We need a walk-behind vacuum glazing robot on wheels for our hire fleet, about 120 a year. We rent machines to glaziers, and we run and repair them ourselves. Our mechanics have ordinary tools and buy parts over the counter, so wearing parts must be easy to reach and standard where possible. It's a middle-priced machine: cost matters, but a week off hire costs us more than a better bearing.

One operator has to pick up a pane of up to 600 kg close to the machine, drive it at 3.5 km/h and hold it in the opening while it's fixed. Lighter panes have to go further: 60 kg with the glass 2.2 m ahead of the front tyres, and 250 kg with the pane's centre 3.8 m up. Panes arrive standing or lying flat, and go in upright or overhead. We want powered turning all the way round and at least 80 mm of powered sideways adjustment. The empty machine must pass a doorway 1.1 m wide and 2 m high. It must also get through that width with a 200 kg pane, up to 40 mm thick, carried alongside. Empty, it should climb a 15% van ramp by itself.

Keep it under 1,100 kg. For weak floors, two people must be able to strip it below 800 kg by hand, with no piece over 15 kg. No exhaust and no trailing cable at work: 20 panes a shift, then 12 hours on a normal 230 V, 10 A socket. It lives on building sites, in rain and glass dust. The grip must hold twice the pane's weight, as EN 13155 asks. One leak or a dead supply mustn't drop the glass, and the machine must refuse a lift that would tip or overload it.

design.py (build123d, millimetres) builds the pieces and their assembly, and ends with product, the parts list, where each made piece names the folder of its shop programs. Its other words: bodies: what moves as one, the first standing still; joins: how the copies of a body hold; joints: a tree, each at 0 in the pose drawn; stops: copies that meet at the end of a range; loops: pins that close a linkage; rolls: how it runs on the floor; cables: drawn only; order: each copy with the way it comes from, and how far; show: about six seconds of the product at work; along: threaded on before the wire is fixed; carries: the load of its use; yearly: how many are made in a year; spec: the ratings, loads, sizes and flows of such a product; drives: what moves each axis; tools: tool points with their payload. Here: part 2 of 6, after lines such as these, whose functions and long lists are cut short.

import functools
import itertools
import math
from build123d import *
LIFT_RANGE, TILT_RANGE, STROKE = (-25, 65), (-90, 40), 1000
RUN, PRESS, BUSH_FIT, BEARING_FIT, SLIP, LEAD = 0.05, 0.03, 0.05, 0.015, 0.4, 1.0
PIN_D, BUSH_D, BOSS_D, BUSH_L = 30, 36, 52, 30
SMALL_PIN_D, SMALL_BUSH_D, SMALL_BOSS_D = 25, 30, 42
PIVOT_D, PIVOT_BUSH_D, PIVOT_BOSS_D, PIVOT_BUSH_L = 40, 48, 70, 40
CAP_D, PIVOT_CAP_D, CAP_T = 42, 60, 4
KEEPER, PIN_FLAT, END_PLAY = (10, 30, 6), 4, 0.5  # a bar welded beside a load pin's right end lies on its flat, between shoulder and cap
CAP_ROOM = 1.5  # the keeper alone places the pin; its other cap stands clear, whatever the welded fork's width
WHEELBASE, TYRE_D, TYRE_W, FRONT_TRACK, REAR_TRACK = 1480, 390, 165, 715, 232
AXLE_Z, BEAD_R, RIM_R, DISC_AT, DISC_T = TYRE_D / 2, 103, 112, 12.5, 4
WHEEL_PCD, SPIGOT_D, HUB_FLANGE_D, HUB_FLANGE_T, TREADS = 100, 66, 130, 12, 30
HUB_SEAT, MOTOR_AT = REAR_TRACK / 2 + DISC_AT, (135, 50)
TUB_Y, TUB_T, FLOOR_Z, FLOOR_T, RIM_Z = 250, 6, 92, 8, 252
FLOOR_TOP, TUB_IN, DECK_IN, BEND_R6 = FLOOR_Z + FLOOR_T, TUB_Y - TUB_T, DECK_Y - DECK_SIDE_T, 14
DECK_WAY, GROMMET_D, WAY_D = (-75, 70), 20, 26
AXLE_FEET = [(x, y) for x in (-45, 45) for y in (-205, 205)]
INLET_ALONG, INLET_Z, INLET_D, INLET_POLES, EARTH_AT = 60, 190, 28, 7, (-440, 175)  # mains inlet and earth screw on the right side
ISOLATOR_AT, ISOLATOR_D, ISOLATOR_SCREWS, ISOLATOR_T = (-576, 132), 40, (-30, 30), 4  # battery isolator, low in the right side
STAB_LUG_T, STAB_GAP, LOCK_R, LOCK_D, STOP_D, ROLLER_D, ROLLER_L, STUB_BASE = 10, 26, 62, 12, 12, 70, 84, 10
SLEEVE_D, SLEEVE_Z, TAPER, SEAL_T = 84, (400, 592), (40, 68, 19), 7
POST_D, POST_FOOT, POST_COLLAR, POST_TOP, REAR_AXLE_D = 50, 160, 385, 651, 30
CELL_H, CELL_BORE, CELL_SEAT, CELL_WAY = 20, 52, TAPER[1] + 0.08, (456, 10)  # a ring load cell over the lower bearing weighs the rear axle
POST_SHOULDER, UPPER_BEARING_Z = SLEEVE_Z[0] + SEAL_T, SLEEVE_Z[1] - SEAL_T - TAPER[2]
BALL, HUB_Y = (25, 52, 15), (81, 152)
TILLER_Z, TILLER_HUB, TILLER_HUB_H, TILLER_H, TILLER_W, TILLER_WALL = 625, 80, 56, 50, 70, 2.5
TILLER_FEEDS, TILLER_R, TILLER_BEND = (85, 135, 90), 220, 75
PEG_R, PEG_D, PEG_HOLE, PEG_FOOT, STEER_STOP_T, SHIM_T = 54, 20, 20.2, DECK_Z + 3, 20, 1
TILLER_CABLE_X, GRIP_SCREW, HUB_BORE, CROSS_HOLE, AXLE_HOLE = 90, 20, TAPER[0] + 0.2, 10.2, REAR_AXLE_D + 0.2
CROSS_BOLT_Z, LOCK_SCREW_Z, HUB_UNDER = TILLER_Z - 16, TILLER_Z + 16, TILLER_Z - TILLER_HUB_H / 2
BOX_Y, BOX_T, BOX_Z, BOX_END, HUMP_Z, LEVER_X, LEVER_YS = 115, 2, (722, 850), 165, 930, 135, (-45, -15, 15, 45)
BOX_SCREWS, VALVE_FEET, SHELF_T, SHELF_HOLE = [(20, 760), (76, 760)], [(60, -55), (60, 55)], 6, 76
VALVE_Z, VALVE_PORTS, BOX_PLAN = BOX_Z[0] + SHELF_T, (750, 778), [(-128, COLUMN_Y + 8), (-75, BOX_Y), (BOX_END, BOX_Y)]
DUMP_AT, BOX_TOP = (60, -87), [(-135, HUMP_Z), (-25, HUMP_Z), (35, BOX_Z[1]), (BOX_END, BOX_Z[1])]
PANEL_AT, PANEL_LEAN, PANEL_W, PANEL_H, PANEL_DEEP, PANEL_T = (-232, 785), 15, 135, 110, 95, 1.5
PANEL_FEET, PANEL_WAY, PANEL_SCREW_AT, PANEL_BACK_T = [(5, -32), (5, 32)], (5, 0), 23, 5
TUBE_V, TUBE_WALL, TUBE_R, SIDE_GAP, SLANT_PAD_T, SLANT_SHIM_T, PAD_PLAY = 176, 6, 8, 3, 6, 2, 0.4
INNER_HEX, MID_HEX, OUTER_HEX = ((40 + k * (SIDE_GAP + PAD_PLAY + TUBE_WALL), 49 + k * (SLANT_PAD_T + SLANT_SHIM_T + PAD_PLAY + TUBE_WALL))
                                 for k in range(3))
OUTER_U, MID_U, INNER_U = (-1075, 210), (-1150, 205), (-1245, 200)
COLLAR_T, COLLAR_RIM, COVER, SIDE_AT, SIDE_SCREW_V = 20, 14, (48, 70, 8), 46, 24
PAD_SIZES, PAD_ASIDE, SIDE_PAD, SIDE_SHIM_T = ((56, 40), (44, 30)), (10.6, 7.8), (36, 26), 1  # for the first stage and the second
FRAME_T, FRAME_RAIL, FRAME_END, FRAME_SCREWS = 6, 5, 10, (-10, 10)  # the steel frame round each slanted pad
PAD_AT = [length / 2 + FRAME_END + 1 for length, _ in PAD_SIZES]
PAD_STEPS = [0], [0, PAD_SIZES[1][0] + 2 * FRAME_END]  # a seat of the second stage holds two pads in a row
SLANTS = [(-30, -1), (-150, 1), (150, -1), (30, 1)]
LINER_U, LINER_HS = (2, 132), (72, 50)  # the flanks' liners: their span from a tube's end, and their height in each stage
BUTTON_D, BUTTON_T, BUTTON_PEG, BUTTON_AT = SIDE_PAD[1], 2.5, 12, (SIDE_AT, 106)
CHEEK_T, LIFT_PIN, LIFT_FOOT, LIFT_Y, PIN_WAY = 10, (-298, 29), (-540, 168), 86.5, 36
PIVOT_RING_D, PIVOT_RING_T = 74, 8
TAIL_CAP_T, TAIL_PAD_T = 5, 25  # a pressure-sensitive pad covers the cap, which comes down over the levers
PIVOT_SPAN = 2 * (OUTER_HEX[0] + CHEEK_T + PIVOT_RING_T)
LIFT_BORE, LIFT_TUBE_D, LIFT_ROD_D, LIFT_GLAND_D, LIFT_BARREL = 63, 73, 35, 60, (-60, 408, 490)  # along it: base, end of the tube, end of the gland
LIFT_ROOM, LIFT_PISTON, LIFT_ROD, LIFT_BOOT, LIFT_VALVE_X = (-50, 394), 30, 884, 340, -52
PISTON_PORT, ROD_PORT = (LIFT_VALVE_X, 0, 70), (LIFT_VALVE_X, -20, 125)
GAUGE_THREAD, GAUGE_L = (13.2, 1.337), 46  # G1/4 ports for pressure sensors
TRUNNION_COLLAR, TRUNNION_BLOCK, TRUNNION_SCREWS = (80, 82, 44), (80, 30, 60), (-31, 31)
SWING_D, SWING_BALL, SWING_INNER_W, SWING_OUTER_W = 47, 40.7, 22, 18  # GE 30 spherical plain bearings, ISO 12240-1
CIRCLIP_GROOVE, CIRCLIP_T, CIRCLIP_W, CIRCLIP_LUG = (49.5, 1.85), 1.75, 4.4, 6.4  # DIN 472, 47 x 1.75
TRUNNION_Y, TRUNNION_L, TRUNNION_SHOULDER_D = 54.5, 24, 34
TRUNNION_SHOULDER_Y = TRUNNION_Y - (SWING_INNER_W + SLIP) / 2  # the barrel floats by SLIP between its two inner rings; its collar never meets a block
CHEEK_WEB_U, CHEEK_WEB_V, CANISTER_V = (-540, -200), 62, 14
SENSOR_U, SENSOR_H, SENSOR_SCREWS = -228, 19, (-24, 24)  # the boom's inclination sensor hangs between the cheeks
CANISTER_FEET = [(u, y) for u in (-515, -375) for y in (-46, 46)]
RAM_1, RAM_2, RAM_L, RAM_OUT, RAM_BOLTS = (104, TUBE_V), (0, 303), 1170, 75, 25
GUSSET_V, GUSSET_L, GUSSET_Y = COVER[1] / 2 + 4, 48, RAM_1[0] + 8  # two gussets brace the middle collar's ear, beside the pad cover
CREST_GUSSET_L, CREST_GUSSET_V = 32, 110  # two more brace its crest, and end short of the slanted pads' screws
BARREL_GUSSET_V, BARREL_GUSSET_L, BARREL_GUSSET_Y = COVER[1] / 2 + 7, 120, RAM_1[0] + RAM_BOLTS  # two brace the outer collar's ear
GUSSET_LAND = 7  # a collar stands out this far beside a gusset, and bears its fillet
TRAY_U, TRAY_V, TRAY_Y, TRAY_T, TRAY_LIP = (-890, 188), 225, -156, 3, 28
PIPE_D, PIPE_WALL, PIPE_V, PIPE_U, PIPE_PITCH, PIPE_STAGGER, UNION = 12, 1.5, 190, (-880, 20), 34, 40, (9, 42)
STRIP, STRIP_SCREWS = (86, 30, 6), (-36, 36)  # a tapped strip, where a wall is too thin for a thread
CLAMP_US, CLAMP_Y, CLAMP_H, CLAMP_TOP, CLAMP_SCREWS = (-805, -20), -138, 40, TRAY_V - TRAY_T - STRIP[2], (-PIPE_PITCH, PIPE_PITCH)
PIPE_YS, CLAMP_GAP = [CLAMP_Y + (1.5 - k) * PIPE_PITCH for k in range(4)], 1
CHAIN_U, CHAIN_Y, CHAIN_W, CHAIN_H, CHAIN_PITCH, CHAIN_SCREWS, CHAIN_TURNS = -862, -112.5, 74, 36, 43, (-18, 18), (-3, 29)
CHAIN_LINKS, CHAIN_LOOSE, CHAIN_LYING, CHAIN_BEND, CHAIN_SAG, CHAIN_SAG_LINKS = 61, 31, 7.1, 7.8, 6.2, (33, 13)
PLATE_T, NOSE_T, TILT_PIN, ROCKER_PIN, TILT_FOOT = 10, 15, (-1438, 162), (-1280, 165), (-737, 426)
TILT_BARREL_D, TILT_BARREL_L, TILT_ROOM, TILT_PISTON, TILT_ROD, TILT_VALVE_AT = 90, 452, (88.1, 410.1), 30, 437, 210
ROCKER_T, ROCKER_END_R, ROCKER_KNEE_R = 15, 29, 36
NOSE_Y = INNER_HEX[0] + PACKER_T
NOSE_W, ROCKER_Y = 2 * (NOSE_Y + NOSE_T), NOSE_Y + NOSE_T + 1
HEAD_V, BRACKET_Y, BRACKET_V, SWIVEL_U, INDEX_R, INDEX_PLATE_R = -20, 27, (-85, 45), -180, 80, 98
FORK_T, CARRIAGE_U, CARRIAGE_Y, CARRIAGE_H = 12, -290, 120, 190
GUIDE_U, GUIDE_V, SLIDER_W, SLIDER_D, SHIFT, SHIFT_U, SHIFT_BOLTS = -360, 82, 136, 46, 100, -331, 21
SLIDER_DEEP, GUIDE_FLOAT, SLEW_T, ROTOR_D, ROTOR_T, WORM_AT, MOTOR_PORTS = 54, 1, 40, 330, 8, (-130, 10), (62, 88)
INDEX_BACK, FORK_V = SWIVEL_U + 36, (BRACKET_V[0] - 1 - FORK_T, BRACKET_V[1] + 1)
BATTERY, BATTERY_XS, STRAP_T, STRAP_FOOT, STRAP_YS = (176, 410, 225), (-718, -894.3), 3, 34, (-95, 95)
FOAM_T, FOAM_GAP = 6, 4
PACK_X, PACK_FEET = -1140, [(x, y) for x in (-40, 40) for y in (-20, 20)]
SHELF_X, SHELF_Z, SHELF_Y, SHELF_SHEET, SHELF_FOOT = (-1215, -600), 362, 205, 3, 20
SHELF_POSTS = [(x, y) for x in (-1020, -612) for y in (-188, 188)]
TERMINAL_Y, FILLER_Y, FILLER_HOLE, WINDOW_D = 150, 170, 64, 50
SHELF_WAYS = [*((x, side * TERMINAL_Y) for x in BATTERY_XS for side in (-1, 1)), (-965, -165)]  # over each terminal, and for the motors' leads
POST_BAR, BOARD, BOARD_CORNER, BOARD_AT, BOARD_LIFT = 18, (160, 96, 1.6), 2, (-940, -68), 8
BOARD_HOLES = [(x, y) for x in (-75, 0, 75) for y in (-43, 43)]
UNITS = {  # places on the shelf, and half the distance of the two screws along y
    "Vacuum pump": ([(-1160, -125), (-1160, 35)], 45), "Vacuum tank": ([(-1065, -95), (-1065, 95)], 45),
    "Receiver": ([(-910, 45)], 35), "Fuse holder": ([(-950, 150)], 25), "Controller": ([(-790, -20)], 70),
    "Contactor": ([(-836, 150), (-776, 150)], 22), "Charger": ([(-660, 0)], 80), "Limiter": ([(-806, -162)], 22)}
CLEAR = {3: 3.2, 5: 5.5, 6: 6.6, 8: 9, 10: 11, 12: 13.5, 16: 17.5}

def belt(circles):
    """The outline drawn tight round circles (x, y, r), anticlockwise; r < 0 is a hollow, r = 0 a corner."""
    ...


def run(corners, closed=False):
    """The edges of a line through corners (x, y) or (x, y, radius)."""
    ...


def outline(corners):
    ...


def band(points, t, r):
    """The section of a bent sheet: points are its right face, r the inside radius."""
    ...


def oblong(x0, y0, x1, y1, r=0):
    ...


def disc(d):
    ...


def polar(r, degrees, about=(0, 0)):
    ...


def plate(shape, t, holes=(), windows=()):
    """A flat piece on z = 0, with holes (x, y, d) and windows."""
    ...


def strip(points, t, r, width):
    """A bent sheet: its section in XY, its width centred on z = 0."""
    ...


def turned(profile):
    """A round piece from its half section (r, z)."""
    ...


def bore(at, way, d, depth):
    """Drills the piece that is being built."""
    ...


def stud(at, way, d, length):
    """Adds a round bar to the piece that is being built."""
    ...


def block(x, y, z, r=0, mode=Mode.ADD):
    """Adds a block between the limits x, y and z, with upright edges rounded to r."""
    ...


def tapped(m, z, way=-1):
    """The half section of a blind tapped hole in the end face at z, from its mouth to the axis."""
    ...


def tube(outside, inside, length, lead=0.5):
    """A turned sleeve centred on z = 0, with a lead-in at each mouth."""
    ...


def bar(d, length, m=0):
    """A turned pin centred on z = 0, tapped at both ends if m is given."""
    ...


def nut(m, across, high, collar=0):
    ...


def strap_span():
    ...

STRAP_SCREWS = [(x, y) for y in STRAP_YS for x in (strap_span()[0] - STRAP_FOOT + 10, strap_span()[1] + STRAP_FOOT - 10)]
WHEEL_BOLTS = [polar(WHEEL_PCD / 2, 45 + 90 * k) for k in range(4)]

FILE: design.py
def make_rear_hub():
    (a, b), seat, flange = HUB_Y, (BALL[1] - BEARING_FIT) / 2, HUB_FLANGE_D / 2
    with BuildPart() as piece:
        add(turned([(seat + 0.5, a), (35, a), (36, a + 1), (36, HUB_SEAT - HUB_FLANGE_T), (flange, HUB_SEAT - HUB_FLANGE_T),
                    (flange, HUB_SEAT), (SPIGOT_D / 2, HUB_SEAT), (SPIGOT_D / 2, b - LEAD),
                    (SPIGOT_D / 2 - LEAD, b), (seat + 0.5, b), (seat, b - 0.5), (seat, b - BALL[2]), (23, b - BALL[2]),
                    (23, a + BALL[2]), (seat, a + BALL[2]), (seat, a + 0.5)]))
        for x, y in WHEEL_BOLTS:
            bore((x, y, HUB_SEAT), (0, 0, -1), 12, HUB_FLANGE_T)
    return piece.part


def make_rear_axle():
    (a, b), r, seat = HUB_Y, REAR_AXLE_D / 2, BALL[0] / 2
    half = [(r, a), (seat, a), (seat, b - 0.5 - LEAD), (seat - LEAD, b - 0.5), *tapped(12, b - 0.5)]
    return turned([(x, -z) for x, z in half[::-1]] + half)


def make_hub_spacer():
    return tube(32, BALL[0] + 0.5, HUB_Y[1] - HUB_Y[0] - 2 * BALL[2])


def make_axle_washer():
    return plate(disc(33), CAP_T, [(0, 0, CLEAR[12])])


def ring(inside, outside, width):
    return turned([(inside / 2, 0), (outside / 2, 0), (outside / 2, width), (inside / 2, width)])


def taper_cup():
    """Its back is at the top."""
    return turned([(30.5, 4.5), (TAPER[1] / 2 + PRESS / 2, 4.5), (TAPER[1] / 2 + PRESS / 2, TAPER[2]), (27, TAPER[2])])


def taper_cone():
    """With its rollers and cage."""
    return turned([(TAPER[0] / 2, 0), (25, 0), (30.45, 4.5), (26.95, TAPER[2] - 0.5), (25, TAPER[2]), (TAPER[0] / 2, TAPER[2])])


def steering_sleeve(stock):
    """stock: what is left on the radius of its two bearing seats until it is welded in. The lower cup slides, so that it bears on the load cell."""
    (a, b), r, mouth, deep = SLEEVE_Z, SLEEVE_D / 2, TAPER[1] / 2 + LEAD, SEAL_T + TAPER[2]
    upper, lower, lead = TAPER[1] / 2 - stock, CELL_SEAT / 2 - stock, LEAD + stock
    return turned([(mouth, a), (r - LEAD, a), (r, a + LEAD), (r, b - LEAD), (r - LEAD, b), (mouth, b), (upper, b - lead),
                   (upper, b - deep), (30, b - deep), (30, a + deep + CELL_H), (lower, a + deep + CELL_H), (lower, a + lead)])


def make_steering_sleeve():
    with BuildPart() as piece:
        add(steering_sleeve(0))
        bore((-SLEEVE_D / 2, 0, CELL_WAY[0]), (1, 0, 0), CELL_WAY[1], SLEEVE_D / 2)
    return piece.part


def load_cell():
    with BuildPart() as piece:
        add(ring(CELL_BORE, TAPER[1] - 0.1, CELL_H))
        stud((-27.8, 0, CELL_H), (0, 0, 1), 3.4, 12)
    return piece.part


def make_steering_stop():
    """The tiller's peg meets its two shoulders at 90 degrees each way."""
    x = -PEG_D / 2
    with BuildPart() as piece:
        with BuildSketch():
            Circle(PEG_R + 10)
            Circle((SLEEVE_D + SLIP) / 2, mode=Mode.SUBTRACT)
            add(oblong(x, -80, 80, 80), mode=Mode.SUBTRACT)
        extrude(amount=STEER_STOP_T)
    return piece.part


def make_steering_post():
    """Slim between the tyres; the lower bearing stands on its collar."""
    r, seat = POST_D / 2, TAPER[0] / 2
    with BuildPart() as piece:
        add(turned([(0, POST_FOOT), (seat - 2, POST_FOOT), (seat, POST_FOOT + 2), (seat, POST_COLLAR - 15), (r, POST_COLLAR), (r, POST_SHOULDER),
                    (seat, POST_SHOULDER), (seat, POST_TOP - LEAD), (seat - LEAD, POST_TOP), *tapped(10, POST_TOP)]))
        bore((0, -r, AXLE_Z), (0, 1, 0), AXLE_HOLE, POST_D)
        bore((0, -r, CROSS_BOLT_Z), (0, 1, 0), CROSS_HOLE, POST_D)
    return piece.part


def make_post_spacer():
    return tube(POST_D, HUB_BORE, HUB_UNDER - UPPER_BEARING_Z - TAPER[2])


def make_cone_spacer():
    """With the shim it stands between the two cones, so that the cap's screw clamps them without loading the rollers"""
    return tube(POST_D - 2, HUB_BORE, UPPER_BEARING_Z - SHIM_T - POST_SHOULDER - TAPER[2])


def make_tiller_hub():
    """The cross bolt turns the post; the screw above it bears on the post and takes out the play."""
    with BuildPart() as piece:
        Box(TILLER_HUB, TILLER_HUB, TILLER_HUB_H)
        Hole(HUB_BORE / 2)
        bore((0, -TILLER_HUB / 2, CROSS_BOLT_Z - TILLER_Z), (0, 1, 0), CROSS_HOLE, TILLER_HUB)
        bore((0, -TILLER_HUB / 2, LOCK_SCREW_Z - TILLER_Z), (0, 1, 0), 10, TILLER_HUB / 2)
    return piece.part


def tiller_line():
    """Corners of the tiller's centre line, in x and z."""
    reach = TILLER_R * math.tan(math.radians(TILLER_BEND / 2))
    low = (TILLER_HUB / 2 + TILLER_FEEDS[0] + reach, TILLER_Z)
    high = polar(TILLER_FEEDS[1] + 2 * reach, TILLER_BEND, low)
    return [(TILLER_HUB / 2, TILLER_Z), (*low, TILLER_R), (*high, TILLER_R), (high[0] + reach + TILLER_FEEDS[2], high[1])]


GRIP_X, GRIP_Z = tiller_line()[-1]


def make_tiller():
    with BuildPart() as piece:
        with BuildSketch(Plane((TILLER_HUB / 2, 0, TILLER_Z), x_dir=(0, 1, 0), z_dir=(1, 0, 0))):
            RectangleRounded(TILLER_W, TILLER_H, 2 * TILLER_WALL)
            RectangleRounded(TILLER_W - 2 * TILLER_WALL, TILLER_H - 2 * TILLER_WALL, TILLER_WALL, mode=Mode.SUBTRACT)
        sweep(path=Plane.XZ * Wire(run(tiller_line())))
        bore((GRIP_X - GRIP_SCREW, -TILLER_W, GRIP_Z), (0, 1, 0), CLEAR[8], 2 * TILLER_W)
        bore((TILLER_CABLE_X, TILLER_W / 2, TILLER_Z), (0, -1, 0), GROMMET_D, 2 * TILLER_WALL)
        bore((PEG_R, 0, TILLER_Z - TILLER_H), (0, 0, 1), PEG_HOLE, 2 * TILLER_H)
    return piece.part


def make_stop_peg():
    """Welded through both walls of the tiller"""
    return bar(PEG_D, TILLER_Z + TILLER_H / 2 - PEG_FOOT)


def post_cap():
    return turned([(29.7, 0), (32.5, 0), (32.5, 22), (22, 52, 12), (0, 52), (0, 49), (20, 49, 10), (29.7, 21)])


def grommet(wall, hole=GROMMET_D, inside=9):
    """The wall's outer face is z = 0."""
    r, i = hole / 2, inside / 2
    return turned([(i, -wall - 2), (r + 2, -wall - 2), (r + 2, -wall), (r, -wall), (r, 0), (r + 3, 0), (r + 3, 2.5), (i, 2.5)])


def tiller_head():
    """Origin at the tiller's end: a spigot in the tube, a tapering case and a grip loop each side."""
    w, h = TILLER_W / 2 - TILLER_WALL - 0.2, TILLER_H / 2 - TILLER_WALL - 0.2
    with BuildPart() as piece:
        for x, wide, high in ((0, 76, 56), (45, 120, 72), (130, 124, 80), (205, 96, 80)):
            with BuildSketch(Plane.YZ.offset(x)):
                RectangleRounded(wide, high, 16 if x else 8)
        loft()
        for side in (-1, 1):
            block((178, 210), sorted((side * 48, side * 70)), (-45, 45), mode=Mode.SUBTRACT)
        with BuildSketch(Plane.YZ):
            RectangleRounded(2 * w, 2 * h, 4)
        extrude(amount=-2 * GRIP_SCREW)
        for side in (-1, 1):
            path = Wire(run([(40, side * 45), (62, side * 190, 42), (190, side * 190, 40), (190, side * 40)])).moved(Pos(0, 0, -12))
            add(Solid.sweep(Face(Wire.make_circle(14, Plane(path @ 0, z_dir=path % 0))), path))
            bore((-GRIP_SCREW, side * w, 0), (0, -side, 0), 8, 16)
            block((70, 112), sorted((side * 14, side * 44)), (30, 44), 8)
        bore((-2 * GRIP_SCREW, 0, 0), (1, 0, 0), 16, 30)
        stud((110, 0, -36), (0, 0, -1), 20, 16)
        block((98, 122), (-2, 2), (-84, -52))
        stud((110, -1, -96), (0, 1, 0), 30, 2)
    return piece.part


def throttle():
    with BuildPart() as piece:
        with BuildSketch():
            add(belt([(0, 0, 22), (0, 34, 9), (-34, 14, 8)]))
        extrude(amount=26)
        fillet(piece.edges().group_by(Axis.Z)[-1], 5)
    return piece.part


def belly_switch():
    with BuildPart() as piece:
        block((0, 42), (-48, 48), (-40, 40))
        fillet([e for e in piece.edges() if e.center().X > 1], 14)
    return piece.part


def transaxle():
    """Gear case with differential, two axle tubes and their feet"""
    with BuildPart() as piece:
        with BuildSketch(Plane.XZ.offset(-40)):
            add(belt([(0, 0, 85), (*MOTOR_AT, 68)]))
        extrude(amount=110)
        fillet(piece.edges().filter_by(Plane.XZ), 10)
        stud((0, -335, 0), (0, 1, 0), 64, 670)
        for side in (-1, 1):
            block((-62, 62), (side * 205 - 20, side * 205 + 20), (FLOOR_TOP - AXLE_Z, FLOOR_TOP - AXLE_Z + 32))
            block((-26, 26), (side * 205 - 20, side * 205 + 20), (FLOOR_TOP - AXLE_Z, 0))
        for side in (-1, 1):
            bore((0, side * 335, 0), (0, -side, 0), 30 + RUN, 290)
            bore((0, side * 60, 0), (0, -side, 0), 44 + RUN, 15)
        for x, y in AXLE_FEET:
            bore((x, y, FLOOR_TOP - AXLE_Z), (0, 0, 1), 12, 26)
    return piece.part


def half_shaft():
    """Origin at the tyre's middle."""
    y = FRONT_TRACK / 2
    with BuildPart() as piece:
        add(turned([(0, 45.2 - y), (22, 45.2 - y), (22, 59.8 - y), (15, 59.8 - y), (15, 335.5 - y), (30, 335.5 - y), (34, DISC_AT - HUB_FLANGE_T),
                    (HUB_FLANGE_D / 2, DISC_AT - HUB_FLANGE_T), (HUB_FLANGE_D / 2, DISC_AT),
                    (SPIGOT_D / 2, DISC_AT), (SPIGOT_D / 2, DISC_AT + 6), (26, DISC_AT + 8), (24, 48, 8), (0, 48)]))
        for x, v in WHEEL_BOLTS:
            bore((x, v, DISC_AT), (0, 0, -1), 12, HUB_FLANGE_T)
    return piece.part


def traction_motor():
    with BuildPart() as piece:
        add(turned([(0, 0), (65, 0), (65, 14), (61, 16), (61, 140), (65, 142), (65, 160, 8), (0, 160)]))
        for z in (110, 135):
            stud((0, -55, z), (0, -1, 0), 8, 24)
    return piece.part


def parking_brake():
    return turned([(0, 0), (55, 0), (55, 42, 5), (22, 42), (22, 56), (0, 56)])


# ---------------------------------------------------------------- lever box and panel

def box_side(side):
    with BuildPart() as piece:
        plan = [(x, y * side) for x, y in BOX_PLAN][::-side]
        extrude(band(plan, BOX_T, BOX_T).moved(Pos(0, 0, BOX_Z[0])), amount=HUMP_Z - BOX_Z[0])
        with BuildSketch(Plane.XZ):
            add(outline([*BOX_TOP[1:], (BOX_END + 9, BOX_Z[1]), (BOX_END + 9, HUMP_Z + 9), (BOX_TOP[1][0], HUMP_Z + 9)]))
            with Locations(*BOX_SCREWS):
                Circle(CLEAR[8] / 2)
        extrude(amount=BOX_Y + 5, both=True, mode=Mode.SUBTRACT)
    return piece.part


def make_box_side_left():
    return box_side(-1)


def make_box_side_right():
    return box_side(1)


def make_box_lid():
    with BuildPart() as piece:
        add(strip([(BOX_END, BOX_Z[0]), *BOX_TOP[:0:-1], (BOX_PLAN[1][0] + 2, HUMP_Z)], BOX_T, BOX_T, 2 * (BOX_Y - BOX_T)))
        block((LEVER_X - 15, LEVER_X + 15), (BOX_Z[1] - 9, BOX_Z[1] + 9), (LEVER_YS[0] - 15, LEVER_YS[-1] + 15), mode=Mode.SUBTRACT)
    return piece.part


def valve_bank():
    """Four spool sections between an inlet and an outlet plate, with a coil on each and on the inlet's dump valve.
    A relief cartridge limits the port that feeds the tilt cylinder's piston side"""
    with BuildPart() as piece:
        for side in (-1, 1):
            block((5, 95), sorted((side * 61, side * (BOX_Y - BOX_T))), (VALVE_Z, 800), 4)
            stud((5, side * 78, VALVE_PORTS[0]), (-1, 0, 0), 19, 14)
        block((10, 90), (-62, 62), (VALVE_Z, 796))
        stud((*DUMP_AT, 800), (0, 0, 1), 26, 34)
        stud((25, LEVER_YS[1], 805), (0, 0, 1), 20, 14)
        for y in LEVER_YS:
            block((5, 110), (y - 14, y + 14), (VALVE_Z, 805), 3)
            block((110, 150), (y - 12, y + 12), (755, 800), 3)
            stud((60, y, 805), (0, 0, 1), 26, 34)
            for z in VALVE_PORTS:
                stud((5, y, z), (-1, 0, 0), 16, 14)
        for x, z in BOX_SCREWS:
            for side in (-1, 1):
                bore((x, side * (BOX_Y - BOX_T), z), (0, -side, 0), 8, 16)
        for x, y in VALVE_FEET:
            bore((x, y, VALVE_Z), (0, 0, 1), 8, 18)
    return piece.part


def valve_lever():
    return turned([(0, 0), (4, 0), (4, 95), (0, 95)])


def lever_knob():
    return turned([(0, 0), (7, 0), (10, 47, 5), (0, 47)])


def make_panel_back():
    """Seen from outside, x to the rear and y up; its flanges stand out along z."""
    w = PANEL_W / 2 - PANEL_T
    with BuildPart() as piece:
        extrude(Plane.XZ * band([(-w, 34), (-w, 0), (w, 0), (w, 34)], PANEL_BACK_T, PANEL_BACK_T), amount=PANEL_H / 2 - 6, both=True)
        for x, y in PANEL_FEET:
            bore((x, y, 0), (0, 0, 1), CLEAR[6], PANEL_BACK_T)
        bore((*PANEL_WAY, 0), (0, 0, 1), WAY_D + 8, PANEL_BACK_T)
        bore((-w, 0, PANEL_SCREW_AT), (1, 0, 0), 5, 2 * w)
    return piece.part


PANEL_TOP = {"Stop button": [(-40, 58)], "Lamp": [(6, 72), (6, 38), (42, 38)], "Release button": [(42, 72)]}
PANEL_FACE, PANEL_ENDS = {"Key switch": [(-30, -5)], "Vacuum switch": [(28, -5)]}, {"Sounder": -1, "Head switch": 1}
PANEL_END_AT = (-36, 60)
BUTTON_HOLE = 22.3  # the standard hole for 22 mm panel devices


def make_panel_cover():
    w, h, inset = PANEL_W / 2, PANEL_H / 2, 2 * PANEL_T
    with BuildPart() as piece:
        for plane, a, b in ((Plane.XZ, w, h), (Plane.YZ, h, w)):
            extrude(plane * band([(a, 0), (a, PANEL_DEEP), (-a, PANEL_DEEP), (-a, 0)], PANEL_T, PANEL_T), amount=b - inset, both=True)
        bore((-w, 0, PANEL_SCREW_AT), (1, 0, 0), CLEAR[5], PANEL_W)
        for x, z in sum(PANEL_TOP.values(), []):
            bore((x, h, z), (0, -1, 0), BUTTON_HOLE, PANEL_T)
        for x, y in sum(PANEL_FACE.values(), []):
            bore((x, y, PANEL_DEEP), (0, 0, -1), BUTTON_HOLE, PANEL_T)
        bore((-w, *PANEL_END_AT), (1, 0, 0), BUTTON_HOLE, PANEL_W)
    return piece.part


def panel_device(crown, handle=False):
    """A 22 mm panel device: the panel's face is z = 0."""
    with BuildPart() as piece:
        add(turned([(0, -32), (9, -32), (9, -14), (11, -14), (11, 0), (14.5, 0), (14.5, 4), *crown]))
        if handle:
            block((-24, 24), (-4, 4), (6, 22), 3)
    return piece.part


def stop_button():
    return panel_device([(9, 4), (9, 16), (20, 18), (20, 30, 7), (0, 32)])


def signal_lamp():
    return panel_device([(12, 4), (11, 14, 6), (0, 15)])


def key_switch():
    return panel_device([(12, 4), (12, 10), (0, 10)], handle=True)


def push_button():
    return panel_device([(14.5, 11), (12.5, 11), (12.5, 8), (0, 8)])


def rocker_switch():
    with BuildPart() as piece:
        add(panel_device([(0, 4)]))
        with BuildSketch(Plane.XZ):
            add(outline([(-11, 4), (11, 4), (11, 11), (0, 7), (-11, 7)]))
        extrude(amount=7, both=True)
    return piece.part


def sounder():
    return panel_device([(14, 12, 2), (0, 12)])


# ---------------------------------------------------------------- under the hood

def battery():
    w, l, h = BATTERY[0] / 2, BATTERY[1] / 2, BATTERY[2]
    with BuildPart() as piece:
        block((-w + 2, w - 2), (-l, l), (0, h - 25), 6)
        block((-w, w), (-l, l), (h - 25, h), 8)
        fillet(piece.edges().group_by(Axis.Z)[-1], 4)
        for y in (-TERMINAL_Y, TERMINAL_Y):
            stud((0, y, h), (0, 0, 1), 18, 6)  # M8 terminals
    return piece.part


def make_battery_strap():
    (a, b), h = strap_span(), BATTERY[2] + FOAM_GAP
    with BuildPart() as piece:
        add(strip([(a - STRAP_FOOT, 0), (a, 0), (a, h), (b, h), (b, 0), (b + STRAP_FOOT, 0)], STRAP_T, STRAP_T, 30))
        for x, _ in STRAP_SCREWS[:2]:
            bore((x, 0, 0), (0, 1, 0), CLEAR[8], STRAP_T)
    return piece.part


def strap_foam():
    """Drawn at its free thickness; strap and stops squeeze it by a third, and it takes up the batteries' 2 mm of tolerance."""
    (a, b), h = strap_span(), BATTERY[2] + FOAM_GAP
    return strip([(b, h - 28), (b, h), (a, h), (a, h - 28)], FOAM_T, 1, 30)


def stop_foam():
    return plate(oblong(-150, -FOAM_T, 150, 0), FLOOR_T)

def battery_isolator():
    """With its key and two M10 studs; the wall's outer face is z = 0."""
    with BuildPart() as piece:
        add(plate(belt([(ISOLATOR_SCREWS[0], 0, 8), (0, -1, 24), (ISOLATOR_SCREWS[1], 0, 8), (0, 1, 24)]), ISOLATOR_T,
                  [(x, 0, CLEAR[6]) for x in ISOLATOR_SCREWS]))
        stud((0, 0, 0), (0, 0, -1), ISOLATOR_D, 38)
        stud((0, 0, ISOLATOR_T), (0, 0, 1), 26, 10)
        block((-4, 4), (-22, 22), (ISOLATOR_T + 10, ISOLATOR_T + 26), 3)
        for x in (-12, 12):
            stud((x, 0, -38), (0, 0, -1), 10, 18)
    return piece.part


def mains_inlet():
    """With its screw cap, and three shrouded terminals, of which the earth is at +y; the wall's outer face is z = 0."""
    r = INLET_D / 2
    with BuildPart() as piece:
        add(turned([(0, -28), (12, -28), (12, -16), (r, -16), (r, 0), (19, 0), (19, 4), (17, 4), (17, 16, 3), (0, 16)]))
        for angle in (90, 210, 330):
            stud((*polar(INLET_POLES, angle), -28), (0, 0, -1), 6, 10)
    return piece.part


def ring_lug():
    return plate(belt([(0, 0, 6), (16, 0, 2.5)]), 1, [(0, 0, 6.4)])


def make_battery_stop():
    return plate(oblong(-150, 0, 150, 20, 3), FLOOR_T)


def power_pack():
    """Motor, pump block with relief valve and filter, and oil tank, along y."""
    with BuildPart() as piece:
        block((-60, 60), (-35, 35), (0, 165), 6)
        stud((0, -35, 100), (0, -1, 0), 118, 165)
        stud((0, 35, 100), (0, 1, 0), 180, 195)
        fillet([e for e in piece.edges().filter_by(GeomType.CIRCLE) if abs(e.center().Y) > 150], 14)
        stud((0, FILLER_Y, 180), (0, 0, 1), 40, 32)
        for y in (-15, 15):
            stud((30, y, 165), (0, 0, 1), 19, 14)
        for y in (-120, -160):
            stud((0, y, 150), (0, 0, 1), 8, 24)
        for x, y in PACK_FEET:
            bore((x, y, 0), (0, 0, 1), 10, 22)
    return piece.part


def make_shelf_post():
    return bar(POST_BAR, SHELF_Z - FLOOR_TOP, 8)


def make_equipment_shelf():
    """A sheet with both long edges turned down. A socket reaches each battery terminal through it, and a funnel the oil filler."""
    y = SHELF_Y + 10
    with BuildPart() as piece:
        section = band([(y, SHELF_SHEET - SHELF_FOOT - 4), (y, SHELF_SHEET), (-y, SHELF_SHEET), (-y, SHELF_SHEET - SHELF_FOOT - 4)],
                       SHELF_SHEET, SHELF_SHEET)
        extrude(Plane.YZ.offset(SHELF_X[0]) * section, amount=SHELF_X[1] - SHELF_X[0])
        holes = [(x, y, CLEAR[8]) for x, y in SHELF_POSTS] + [(BOARD_AT[0] + x, BOARD_AT[1] + y, 3) for x, y in BOARD_HOLES]
        holes += [(x, y + s * half, CLEAR[6]) for places, half in UNITS.values() for x, y in places for s in (-1, 1)]
        holes += [(x, y, WINDOW_D) for x, y in SHELF_WAYS] + [(PACK_X, FILLER_Y, FILLER_HOLE)]
        for x, y, d in holes:
            bore((x, y, 0), (0, 0, 1), d, SHELF_SHEET)
    return piece.part


def footed(name, shape):
    """Gives a shelf unit the two tapped holes that its screws go into."""
    with BuildPart() as piece:
        add(shape)
        for side in (-1, 1):
            bore((0, side * UNITS[name][1], 0), (0, 0, 1), 6, 12)
    return piece.part


def vacuum_pump():
    with BuildPart() as piece:
        block((-30, 30), (-60, 60), (0, 16), 4)
        stud((0, -75, 42), (0, 1, 0), 60, 105)
        block((-34, 34), (28, 78), (10, 84), 8)
        stud((34, 53, 70), (1, 0, 0), 10, 10)
    return footed("Vacuum pump", piece.part)


def vacuum_tank():
    """Reservoir with check valve, filter, two-point vacuum switch and release valve on one block.
    The valve is bistable: the upright coil sets it to release, the one on the block's end back to grip. Both bear steady current, and have diodes."""
    with BuildPart() as piece:
        stud((0, -80, 46), (0, 1, 0), 76, 160)
        fillet(piece.edges().filter_by(GeomType.CIRCLE), 18)
        block((-22, 22), (-58, 58), (0, 16), 4)
        block((-16, 16), (-50, 62), (78, 104), 3)
        for y, d in ((-34, 24), (4, 28), (42, 22)):
            stud((0, y, 104), (0, 0, 1), d, 20)
        stud((0, 62, 93), (0, 1, 0), 22, 20)
    return footed("Vacuum tank", piece.part)


def cased(name, size, studs=(), ribs=0):
    """A unit in a rounded case, with terminal studs (x, y, d) and cooling ribs."""
    x, y, h = size[0] / 2, size[1] / 2, size[2]
    with BuildPart() as piece:
        block((-x, x), (-y, y), (0, h), 6)
        for u, v, d in studs:
            stud((u, v, h), (0, 0, 1), d, 12)
        for k in range(ribs):
            u = (k + 0.5) * 2 * (x - 8) / ribs - x + 8
            block((u - 1.5, u + 1.5), (-y + 35, y - 35), (h, h + 10))
    return footed(name, piece.part)


def make_relay_board():
    return plate(oblong(-BOARD[0] / 2, -BOARD[1] / 2, BOARD[0] / 2, BOARD[1] / 2, BOARD_CORNER), BOARD[2], [(x, y, CLEAR[3]) for x, y in BOARD_HOLES])


def board_spacer():
    with BuildPart() as piece:
        add(nut(3, 5.5, BOARD_LIFT))
        stud((0, 0, -5), (0, 0, 1), 3, 6)
    return piece.part


# ---------------------------------------------------------------- pins, bosses and cylinders

def pin_blank(d, span):
    """A load pin for a fork that is span wide about z = 0; its -z end stands out past the keeper."""
    out = KEEPER[2] + END_PLAY
    return bar(d - RUN, CAP_ROOM + span + out, 10).moved(Pos(0, 0, (CAP_ROOM - out) / 2))


def keyed_pin(d, span):
    with BuildPart() as piece:
        add(pin_blank(d, span))
        block((-d, PIN_FLAT - d / 2), (-d, d), (-span, -span / 2), mode=Mode.SUBTRACT)
    return piece.part


def make_pin_keeper():
    return plate(oblong(-KEEPER[0], -KEEPER[1] / 2, 0, KEEPER[1] / 2, 2), KEEPER[2])


def make_pivot_pin():
    return keyed_pin(PIVOT_D, PIVOT_SPAN)


def make_lift_head_pin():
    return bar(PIN_D - RUN, 2 * (LIFT_Y + 16), 10)


def make_tilt_pin():
    return keyed_pin(PIN_D, NOSE_W)


def make_link_pin():
    return keyed_pin(SMALL_PIN_D, NOSE_W)


def make_rocker_pin():
    return keyed_pin(SMALL_PIN_D, 2 * (ROCKER_Y + ROCKER_T))


def make_swivel_pin():
    return keyed_pin(PIN_D, FORK_V[1] + FORK_T - FORK_V[0])


def make_guide_bar():
    return bar(PIN_D - RUN, 2 * (CARRIAGE_Y + FORK_T), 10)


def make_stabilizer_pin():
    return bar(SMALL_PIN_D - RUN, 2 * (STAB_GAP + STAB_LUG_T), 10)


def make_pin_cap():
    return plate(disc(CAP_D), CAP_T, [(0, 0, CLEAR[10])])


def make_pivot_cap():
    return plate(disc(PIVOT_CAP_D), CAP_T, [(0, 0, CLEAR[10])])


def make_lift_boss():
    with BuildPart() as piece:
        add(tube(BOSS_D, PIN_D, 2 * (OUTER_HEX[0] + CHEEK_T), LEAD))
        bore((0, -BOSS_D / 2, 0), (0, 1, 0), 8, BOSS_D / 2)
    return piece.part


def make_linkage_boss():
    return tube(SMALL_BOSS_D, SMALL_BUSH_D, NOSE_W, LEAD)


def make_tilt_boss():
    return tube(BOSS_D, BUSH_D, 2 * NOSE_Y - 2, LEAD)


def make_crank_boss():
    return tube(SMALL_BOSS_D, SMALL_BUSH_D, 2 * NOSE_Y - 2, LEAD)


def make_swivel_boss():
    return tube(BOSS_D, BUSH_D, BRACKET_V[1] - BRACKET_V[0], LEAD)


def make_slider_sleeve():
    with BuildPart() as piece:
        Box(SLIDER_DEEP, SLIDER_D, SLIDER_W)
        Hole(BUSH_D / 2)
        chamfer(piece.edges().filter_by(GeomType.CIRCLE), LEAD)
    return piece.part


def bush(inside, outside, length):
    return tube(outside + BUSH_FIT, inside, length)


def swing_outer():
    with BuildPart() as piece:
        Cylinder(SWING_D / 2, SWING_OUTER_W)
        Sphere((SWING_BALL + RUN) / 2, mode=Mode.SUBTRACT)
    return piece.part


def swing_inner():
    with BuildPart() as piece:
        Sphere(SWING_BALL / 2)
        Cylinder(SWING_BALL, SWING_INNER_W, mode=Mode.INTERSECT)
        Hole(PIN_D / 2)
    return piece.part


def circlip():
    """As it sits in its groove, on z = 0, with its two lugs toward -y."""
    r, lug = CIRCLIP_GROOVE[0] / 2, CIRCLIP_LUG / 2
    eyes = [polar(r - lug, a) for a in (-112, -68)]
    with BuildPart() as piece:
        with BuildSketch():
            Circle(r)
            Circle(r - CIRCLIP_W, mode=Mode.SUBTRACT)
            add(outline([(0, 0), *((2 * x, 2 * y) for x, y in eyes)]), mode=Mode.SUBTRACT)
            with Locations(*eyes):
                Circle(lug - 0.1)
                Circle(1.25, mode=Mode.SUBTRACT)
        extrude(amount=CIRCLIP_T)
    return piece.part


def barrel(outside, bore_d, rod_d, length, room, eye):
    """A cylinder's barrel along z from its foot pin. room: where the piston runs; eye: (outside, pin, width)."""
    r = outside / 2
    with BuildPart() as piece:
        add(turned([(0, eye[1] / 2 + 4), (r - 4, eye[1] / 2 + 4), (r, eye[1] / 2 + 8), (r, length - 30), (r + 1, length - 30),
                    (r + 1, length - 2), (r - 1, length), ((rod_d + RUN) / 2, length),
                    ((rod_d + RUN) / 2, room[1]), ((bore_d + RUN) / 2, room[1]), ((bore_d + RUN) / 2, room[0]), (0, room[0])]))
        stud((0, -eye[2] / 2, 0), (0, 1, 0), eye[0], eye[2])
        bore((0, -eye[2] / 2, 0), (0, 1, 0), eye[1], eye[2])
    return piece.part


def lift_barrel():
    """Origin between its trunnions; only the long gland stands out of the hood, and guides the rod over two bores at full stroke.
    The counterbalance valve is on the front. One port of its block opens under the piston, the other into the rod's line."""
    (base, shoulder, top), (x, y, z) = LIFT_BARREL, (size / 2 for size in TRUNNION_COLLAR)
    r, gland, reach = LIFT_TUBE_D / 2, LIFT_GLAND_D / 2, TRUNNION_SHOULDER_Y + TRUNNION_L
    with BuildPart() as piece:
        add(turned([(0, base), (r - 5, base), (r, base + 5), (r, shoulder - 4), (gland, shoulder + 2), (gland, top - 2), (gland - 2, top), (0, top)]))
        block((-x, x), (-y, y), (-z, z), 26)
        add(bar(PIN_D - RUN, 2 * reach).moved(Rot(90, 0, 0)))
        stud((0, -TRUNNION_SHOULDER_Y, 0), (0, 1, 0), TRUNNION_SHOULDER_D, 2 * TRUNNION_SHOULDER_Y)
        block((LIFT_VALVE_X - 17, 6 - r), (-20, 20), (70, 150), 3)
        for side in (-1, 1):
            stud((LIFT_VALVE_X, 10 * side, 150), (0, 0, 1), 14, 12)
        bore((0, 0, LIFT_ROOM[0]), (0, 0, 1), LIFT_BORE + RUN, LIFT_ROOM[1] - LIFT_ROOM[0])
        bore((0, 0, top), (0, 0, -1), LIFT_ROD_D + RUN, top - LIFT_ROOM[1])
        bore(PISTON_PORT, (0, 0, 1), GAUGE_THREAD[0], 14)
        bore(ROD_PORT, (0, 1, 0), GAUGE_THREAD[0], 14)
    return piece.part


def pressure_sensor():
    """G1/4, with an M12 plug on top; its hexagon seats on z = 0"""
    r = GAUGE_THREAD[0] / 2
    with BuildPart() as piece:
        add(turned([(0, -12), (r, -12), (r, 0), (9, 0), (9, GAUGE_L - 12), (6, GAUGE_L - 12), (6, GAUGE_L), (0, GAUGE_L)]))
        add(nut(2 * r, 19, 8))
    return piece.part


def lift_rod():
    piston, r, end = LIFT_BORE / 2, LIFT_ROD_D / 2, LIFT_ROD - LIFT_BOOT
    return turned([(0, 0), (piston, 0), (piston, LIFT_PISTON), (r, LIFT_PISTON), (r, end), (14, end), (14, end + 40), (0, end + 40)])


def lift_rod_head():
    """The rod's eye on its black shank, which never enters the gland; origin at the pin."""
    r = LIFT_ROD_D / 2
    with BuildPart() as piece:
        add(turned([(14, -LIFT_BOOT), (r, -LIFT_BOOT), (r, -85), (14, -70), (14, -18), (0, -18), (0, 40 - LIFT_BOOT), (14, 40 - LIFT_BOOT)]))
        stud((0, -15, 0), (0, 1, 0), 52, 30)
        bore((0, -15, 0), (0, 1, 0), PIN_D, 30)
    return piece.part


def tilt_barrel():
    return barrel(TILT_BARREL_D, 80, 40, TILT_BARREL_L, TILT_ROOM, (50, SMALL_PIN_D, 2 * NOSE_Y - 2))


def tilt_rod():
    """Its M30 end, which screws into the eye, passes the link's boss when the cups point down."""
    with BuildPart() as piece:
        add(turned([(0, 0), (40, 0), (40, TILT_PISTON), (20, TILT_PISTON), (20, TILT_ROD - 68), (15, TILT_ROD - 63), (15, TILT_ROD - 10),
                    (0, TILT_ROD - 10)]))
        stud((0, 1 - ROCKER_Y, TILT_ROD), (0, 1, 0), 48, 2 * ROCKER_Y - 2)
        bore((0, 1 - ROCKER_Y, TILT_ROD), (0, 1, 0), SMALL_PIN_D, 2 * ROCKER_Y - 2)
    return piece.part


def tilt_valve():
    """Double load-holding valve on two pipes that run along the barrel; +x is up."""
    z = TILT_VALVE_AT
    with BuildPart() as piece:
        block((88, 128), (-16, 16), (z - 60, z + 60), 3)
        stud((108, 0, z - 112), (0, 0, 1), 9, 224)
        stud((108, 0, z - 86), (0, 0, 1), 21, 172)
        for side, end in ((-1, 70), (1, 405)):
            path = Plane.XZ * Wire(run([(90, z + side * 24), (56, z + side * 24, 16), (56, end)]))
            add(Solid.sweep(Face(Wire.make_circle(5, Plane(path @ 0, z_dir=path % 0))), path))
            stud((76, 0, z + side * 24), (1, 0, 0), 18, 14)
            stud((38, 0, end), (1, 0, 0), 20, 28)
            stud((126, 0, z + side * 24), (1, 0, 0), 18, 22)
        bore((0, 0, 0), (0, 0, 1), TILT_BARREL_D, TILT_BARREL_L)
    return piece.part


def flanged_barrel(outside, bore_d, rod_d, length, room, bolts, hole):
    """A cylinder held by its head flange, whose face is z = 0."""
    r = outside / 2
    with BuildPart() as piece:
        block((-bolts - 9, bolts + 9), (-bolts - 9, bolts + 9), (0, 15), 6)
        add(turned([(0, 0), (r, 0), (r, length - 22), (r + 2, length - 22), (r + 2, length - 2), (r, length), (0, length)]))
        bore((0, 0, 0), (0, 0, 1), rod_d + RUN, room[0])
        bore((0, 0, room[0]), (0, 0, 1), bore_d + RUN, room[1] - room[0])
        for x, y in square(bolts):
            bore((x, y, 0), (0, 0, 1), hole, 15)
        for z in (32, length - 12):
            stud((0, r - 2, z), (0, 1, 0), 16, 12)
    return piece.part


def square(half):
    return [(x, y) for x in (-half, half) for y in (-half, half)]


def pushing_rod(bore_d, rod_d, length, piston, m):
    """Its tapped end is z = 0."""
    return turned([(rod_d / 2, 0), (rod_d / 2, length - piston), (bore_d / 2, length - piston),
                   (bore_d / 2, length), (0, length), *tapped(m, 0, 1)[::-1]])


def ram_barrel(bore_d):
    return flanged_barrel(bore_d + 10, bore_d, 25, RAM_L, (50, 90 + STROKE), RAM_BOLTS, 8)


def ram_rod(bore_d):
    return pushing_rod(bore_d, 25, RAM_OUT + 90 + STROKE, 40, 16)


def shift_barrel():
    return flanged_barrel(40, 32, 18, 190, (40, 65 + SHIFT), SHIFT_BOLTS, CLEAR[8])


def shift_rod():
    return pushing_rod(32, 18, RAM_OUT + 65 + SHIFT, 25, 10)


# ---------------------------------------------------------------- boom

def hex_side(size, grow=0):
    """The +y half of a six-sided tube's outside, grown all round, from ridge to keel, about its centre."""
    w, ridge = size[0] + grow, (size[1] + grow) / math.cos(math.radians(30))
    knee = ridge - w * math.tan(math.radians(30))
    return [(0, ridge), (w, knee), (w, -knee), (0, -ridge)]


def hexagon(size, grow=0):
    """The whole outline, anticlockwise from the keel."""
    keel, low, high, ridge = hex_side(size, grow)[::-1]
    r = TUBE_R + TUBE_WALL + grow
    return [keel, (*low, r), (*high, r), ridge, (-high[0], high[1], r), (-low[0], low[1], r)]


def slants(size, stage, u, inset=0):
    """The places of a stage's pads on the four slanted faces of a tube, z outward, about its centre line."""
    return [Rot(turn, 0, 0) * Pos(u, side * PAD_ASIDE[stage], size[1] - inset) for turn, side in SLANTS]


def flanks(size, u, inset=0):
    return [Rot(turn, 0, 0) * Pos(u, 0, size[0] - inset) for turn in (-90, 90)]


def frame_holes(stage):
    return [(PAD_SIZES[stage][0] / 2 + FRAME_END, y) for y in FRAME_SCREWS]


def boom_half(size, span, stage=None, tail=True):
    """One of two pressed halves, welded along ridge and keel. stage: whose pads its mouth holds; tail: it has holes for buttons."""
    with BuildPart() as piece:
        extrude(Plane.YZ.offset(span[0]) * band(hex_side(size, -TUBE_WALL), TUBE_WALL, TUBE_R), amount=span[1] - span[0])
        holes = [(flanks(size, span[1] - u)[0], BUTTON_PEG) for u in BUTTON_AT] * tail
        if stage is not None:
            side = flanks(size, span[0] + SIDE_AT)[0]
            holes += [(at * Pos(x, y, 0), CLEAR[6]) for at in slants(size, stage, span[0] + PAD_AT[stage])[:2] for x, y in frame_holes(stage)]
            holes += [(side * Pos(0, v, 0), 8) for v in (-SIDE_SCREW_V, SIDE_SCREW_V)]
            extrude(side * pad_outline(SIDE_PAD, SLIP / 2), amount=-TUBE_WALL, mode=Mode.SUBTRACT)
        for at, d in holes:
            bore(at.position, -Plane(at).z_dir, d, TUBE_WALL)
    return piece.part


def make_outer_half():
    return boom_half(OUTER_HEX, OUTER_U, 0, tail=False)


def make_middle_half():
    return boom_half(MID_HEX, MID_U, 1)


def make_inner_half():
    return boom_half(INNER_HEX, INNER_U)


def make_outer_collar():
    """Its ear carries the first cylinder between two gussets, and the rod drops into the slot; the second passes over its rounded ridge."""
    keel, low, high, *rest = hexagon(OUTER_HEX, COLLAR_RIM)
    y, ear, half = RAM_1[0], RAM_BOLTS + 14, BARREL_GUSSET_V + PLATE_T + GUSSET_LAND
    shape = outline([(*keel, 10), low[:2], (y + ear, -half, 10), (y + ear, half, 10), high[:2], (*rest[0], 60), *rest[1:]])
    return plate(shape, COLLAR_T, [(y + a, b, CLEAR[8]) for a, b in square(RAM_BOLTS)],
                 [outline(hexagon(OUTER_HEX, SLIP / 2)), belt([(y, 0, 13), (y + 2 * ear, 0, 13)])])


def make_middle_collar():
    """The first cylinder's rod pushes its ear, and its crest carries the second cylinder, each between two gussets."""
    keel, _, _, ridge, _, knee = hexagon(MID_HEX, COLLAR_RIM)
    v, ear, wide = RAM_2[1] - TUBE_V, RAM_BOLTS + 12, MID_HEX[0] + COLLAR_RIM
    tip, half = RAM_1[0] + 24, GUSSET_V + PLATE_T + GUSSET_LAND
    root = (ridge[1] - half) / math.tan(math.radians(30))
    shape = outline([(*keel, 10), (root, -half, 10), (tip, -half, 15), (tip, half, 15), (wide, half, 10), (wide, CREST_GUSSET_V, 30),
                     (ear, v + ear, 10), (-ear, v + ear, 10), (-wide, CREST_GUSSET_V, 30), knee])
    holes = [(RAM_1[0], 0, CLEAR[16]), *((a, v + b, CLEAR[8]) for a, b in square(RAM_BOLTS))]
    return plate(shape, COLLAR_T, holes, [outline(hexagon(MID_HEX, SLIP / 2)), belt([(0, v, 13), (0, v + 2 * ear, 13)])])


def collar_gusset(mouth, foot, length, top):
    """Stands behind the collar at a tube's mouth; its snipe clears the collar's weld."""
    u = mouth + COLLAR_T
    return plate(outline([(u + 6, foot), (u + length, foot), (u + length, foot + 6), (u + 8, top), (u, top), (u, foot + 6)]), PLATE_T)


def make_barrel_gusset():
    """Stands on the outer tube's flank, next to a bend; its inner fillet clears pad cover and flange."""
    return collar_gusset(OUTER_U[0], OUTER_HEX[0], BARREL_GUSSET_L, BARREL_GUSSET_Y)


def make_crest_gusset():
    """Stands over an upper bend of the middle tube, which opens a groove for its weld. The right one's seam is dressed flush, under an ear gusset."""
    foot = hex_side(MID_HEX)[0][1] - GUSSET_V * math.tan(math.radians(30))
    return collar_gusset(MID_U[0], foot, CREST_GUSSET_L, CREST_GUSSET_V)


def make_ear_gusset():
    """Stands on a bend of the middle tube, and ends short of the outer collar. The bend opens a groove for its weld."""
    r, (flank, knee) = TUBE_R + TUBE_WALL, hex_side(MID_HEX)[1]
    foot = flank - r + math.sqrt(r ** 2 - (GUSSET_V - knee + r * math.tan(math.radians(30))) ** 2)
    return collar_gusset(MID_U[0], foot, GUSSET_L, GUSSET_Y)


def make_pad_cover():
    """Backs a side pad in its window; taken off, it lets the pad be shimmed or changed."""
    return plate(pad_outline(COVER), COVER[2], [(0, v, CLEAR[8]) for v in (-SIDE_SCREW_V, SIDE_SCREW_V)])


def make_tail_cap():
    keel, low, high, ridge, *left = hexagon(OUTER_HEX)
    shoulder = ridge[1] - 22 * math.tan(math.radians(30))
    return plate(outline([(*keel, 8), low, high, (22, shoulder), (22, ridge[1] + 34, 20), (-22, ridge[1] + 34, 20), (-22, shoulder), *left]),
                 TAIL_CAP_T, [(0, ridge[1] + 14, 18)])


def tail_pad():
    """Stops the lift when it meets a hand on the levers' knobs"""
    return plate(outline(hexagon(OUTER_HEX, -2)), TAIL_PAD_T)


def pad_outline(size, grow=0):
    x, y = size[0] / 2 + grow, size[1] / 2 + grow
    return oblong(-x, -y, x, y, 3 + grow)


def make_wide_pad():
    """A greased pad lies on its shims in a steel frame, whose end bars take its drag"""
    return plate(pad_outline(PAD_SIZES[0]), SLANT_PAD_T)


def make_narrow_pad():
    return plate(pad_outline(PAD_SIZES[1]), SLANT_PAD_T)


def make_side_pad():
    """Reaches through the wall into the window of a mouth's liner, and takes its drag."""
    return plate(pad_outline(SIDE_PAD), SIDE_GAP + TUBE_WALL - SIDE_SHIM_T)


def liner(stage):
    """Covers a flank from bend to bend, and shares the torque of a pane swung aside with the slanted pads. It is chosen from 2.5, 3 and 3.5 mm
    sheet to suit the gap between the welded tubes. A side pad keys it in a mouth, and two buttons on a tail"""
    half = LINER_HS[stage] / 2
    reliefs = [(SIDE_AT, v, CLEAR[8]) for v in (-SIDE_SCREW_V, SIDE_SCREW_V)]  # for the tips of the cover's screws
    return plate(oblong(LINER_U[0], -half, LINER_U[1], half, 3), SIDE_GAP, [(BUTTON_AT[1], 0, BUTTON_D + SLIP), *reliefs],
                 [Pos(SIDE_AT, 0) * pad_outline(SIDE_PAD, SLIP / 2)])


def make_wide_liner():
    return liner(0)


def make_narrow_liner():
    return liner(1)


def make_wide_shim():
    """Shims are cut from 0.5 to 3 mm sheet, and chosen to suit the gap between the welded tubes; the nominal ones are drawn."""
    return plate(pad_outline(PAD_SIZES[0]), SLANT_SHIM_T)


def make_narrow_shim():
    return plate(pad_outline(PAD_SIZES[1]), SLANT_SHIM_T)


def make_side_shim():
    return plate(pad_outline(SIDE_PAD), SIDE_SHIM_T)


def pad_frame(stage, screwed):
    """A frame is screwed into a mouth, after the next section's tail has passed; a pocket is welded on a tail."""
    x, y = PAD_SIZES[stage][0] / 2 + FRAME_END, PAD_SIZES[stage][1] / 2 + FRAME_RAIL
    end = x + max(PAD_STEPS[stage][-1], FRAME_END * screwed)
    return plate(oblong(-x, -y, end, y, 3), FRAME_T, [(*hole, 6) for hole in frame_holes(stage)] * screwed,
                 [Pos(step, 0) * pad_outline(PAD_SIZES[stage], SLIP / 2) for step in PAD_STEPS[stage]])


def make_wide_frame():
    return pad_frame(0, True)


def make_narrow_frame():
    return pad_frame(1, True)


def make_wide_pocket():
    return pad_frame(0, False)


def make_narrow_pocket():
    return pad_frame(1, False)


def make_side_button():
    """Two hold a liner on a section's tail, one in its hole and one in its window; the tube round them shuts them in"""
    r, peg, t = BUTTON_D / 2, (BUTTON_PEG + 0.08) / 2, BUTTON_T
    return turned([(0, -5), (peg - 0.5, -5), (peg, -4.5), (peg, 0), (r, 0), (r, t - LEAD), (r - LEAD, t), (0, t)])


def make_cheek():
    shape = belt([(0, 0, 48), (-30, 165, 20), (-585, 170, 15), (-597, 97, 15), (-520, 15, -45), (-305, 35, 65)])
    return plate(shape, CHEEK_T, [(0, 0, PIVOT_D), (*LIFT_PIN, BOSS_D + SLIP)])


def make_pivot_ring():
    """Lengthens the pivot pin's seat in a cheek."""
    return plate(disc(PIVOT_RING_D), PIVOT_RING_T, [(0, 0, PIVOT_D)])


def make_cheek_web():
    holes = [(u, y, 6) for u, y in CANISTER_FEET] + [(SENSOR_U, y, 6) for y in SENSOR_SCREWS]
    return plate(oblong(CHEEK_WEB_U[0], -OUTER_HEX[0], CHEEK_WEB_U[1], OUTER_HEX[0]), 6, holes)


def inclination_sensor():
    """It hangs from z = 0, with its M12 plug to the rear."""
    with BuildPart() as piece:
        block((-20, 20), (-32, 32), (-SENSOR_H, 0), 5)
        stud((20, 0, -SENSOR_H / 2), (1, 0, 0), 12, 16)
        for y in SENSOR_SCREWS:
            bore((0, y, 0), (0, 0, -1), CLEAR[6], SENSOR_H)
    return piece.part


def canister():
    """The case for the manual, along z toward its screw lid."""
    with BuildPart() as piece:
        add(turned([(0, 335), (36, 335, 6), (36, 548), (43, 548), (43, 566), (39, 566), (39, 648, 5),
                    (0, 648), (0, 644), (33, 644), (33, 339), (0, 339)]))
        with PolarLocations(39, 12):
            with Locations((0, 0, 607)):
                Box(5, 6, 70)
        up = CHEEK_WEB_V - CANISTER_V
        for u in {u for u, _ in CANISTER_FEET}:
            block((up - 6, up), (-54, 54), (-u - 12, -u + 12))
            block((34, up), (-14, 14), (-u - 12, -u + 12))
        for u, y in CANISTER_FEET:
            bore((up, y, -u), (-1, 0, 0), CLEAR[6], 6)
    return piece.part


def make_chain_tray():
    y = -OUTER_HEX[0]
    with BuildPart() as piece:
        section = band([(y, TRAY_V - 33), (y, TRAY_V), (TRAY_Y, TRAY_V), (TRAY_Y, TRAY_V + TRAY_LIP)], TRAY_T, TRAY_T)
        extrude(Plane.YZ.offset(TRAY_U[0]) * section, amount=TRAY_U[1] - TRAY_U[0])
        for y in CHAIN_SCREWS:
            bore((CHAIN_U, CHAIN_Y + y, TRAY_V), (0, 0, -1), CLEAR[6], TRAY_T)
    return piece.part


def tapped_strip(screws):
    return plate(pad_outline(STRIP), STRIP[2], [(x, 0, 5) for x in screws])


def make_clamp_strip():
    return tapped_strip(CLAMP_SCREWS)


def make_manifold_strip():
    return tapped_strip(STRIP_SCREWS)


def pipe_clamp(side):
    """The half above (1) or below (-1) the pipes. A gap stays between the two, so that the screws draw them onto the pipes."""
    back = CLAMP_TOP if side > 0 else CLAMP_TOP - CLAMP_H
    with BuildPart() as piece:
        block((-15, 15), (PIPE_YS[-1] - 10, PIPE_YS[0] + 10), sorted((back, PIPE_V + side * CLAMP_GAP / 2)), 3)
        for y in PIPE_YS:
            bore((-15, y, PIPE_V), (1, 0, 0), PIPE_D, 30)
        for y in CLAMP_SCREWS:
            bore((0, CLAMP_Y + y, CLAMP_TOP), (0, 0, -1), CLEAR[5], CLAMP_H)
    return piece.part


def make_boom_pipe():
    """12 x 1.5 hydraulic pipe. Pitch and stagger leave 25 mm free round the axis of each union nut, for a spanner 46 wide."""
    with BuildPart() as piece:
        with BuildSketch():
            Circle(PIPE_D / 2)
            Circle(PIPE_D / 2 - PIPE_WALL, mode=Mode.SUBTRACT)
        extrude(amount=(PIPE_U[1] - PIPE_U[0]) / 2, both=True)
    return piece.part


def hose_end():
    """ISO 8434-1 size 12L: union nut and cutting ring on the pipe, whose end is z = 0, then the hose's nipple and ferrule."""
    with BuildPart() as piece:
        add(nut(PIPE_D, 22, 16).moved(Pos(0, 0, -UNION[0])))
        add(nut(6, 17, 14))
        add(turned([(3, 14), (9, 14), (9, UNION[1] - 2), (7.5, UNION[1]), (3, UNION[1])]))
    return piece.part


def chain_link(outer, bars=(-1, 1)):
    """From its pivot along x; +y is the inside of the bend. Its shoulders limit the turn. An end link has one bar, for screws."""
    r, w, p = CHAIN_H / 2, CHAIN_W / 2, CHAIN_PITCH
    back, on = (r * math.tan(math.radians(abs(turn) / 2)) for turn in CHAIN_TURNS)
    pivots = [(0, 0), (p, 0)]
    with BuildPart() as piece:
        for z, ears in ((w - 6, not outer), (w - 3, outer)):
            with BuildSketch(Plane.XY.offset(z)):
                add(outline([(0.1, 0), (back, -r), (p - back, -r), (p - 0.1, 0), (p - on, r), (on, r)]))
                with Locations(*pivots):
                    Circle(13 if ears else 13.3, mode=Mode.ADD if ears else Mode.SUBTRACT)
            extrude(amount=3)
        for x, y in pivots:
            if outer:
                bore((x, y, w - 3), (0, 0, 1), 12.2, 3)
            else:
                stud((x, y, w - 3), (0, 0, 1), 12, 4)
        mirror(about=Plane.XY)
        for side in bars:
            block((p / 2 - 8, p / 2 + 8), sorted((side * r, side * (r - 3))), (5 - w, w - 5))
        for z in CHAIN_SCREWS if len(bars) == 1 else ():
            bore((p / 2, bars[0] * r, z), (0, -bars[0], 0), CLEAR[6], 3)
    return piece.part

def chain_headings(rolled=0):
    """Where each link points, once the bend has rolled so many links toward the boom's tail."""
    share = lambda k, first, count: min(max((k - first) / count, 0), 1)
    return [(180 + CHAIN_SAG) * share(k, CHAIN_LYING + rolled, CHAIN_BEND) - CHAIN_SAG * share(k, *CHAIN_SAG_LINKS) for k in range(CHAIN_LINKS)]


CHAIN_PIVOTS = list(itertools.accumulate(chain_headings(), lambda at, heading: polar(CHAIN_PITCH, heading, at),
                                         initial=(CHAIN_U - CHAIN_PITCH / 2, TRAY_V + CHAIN_H / 2)))
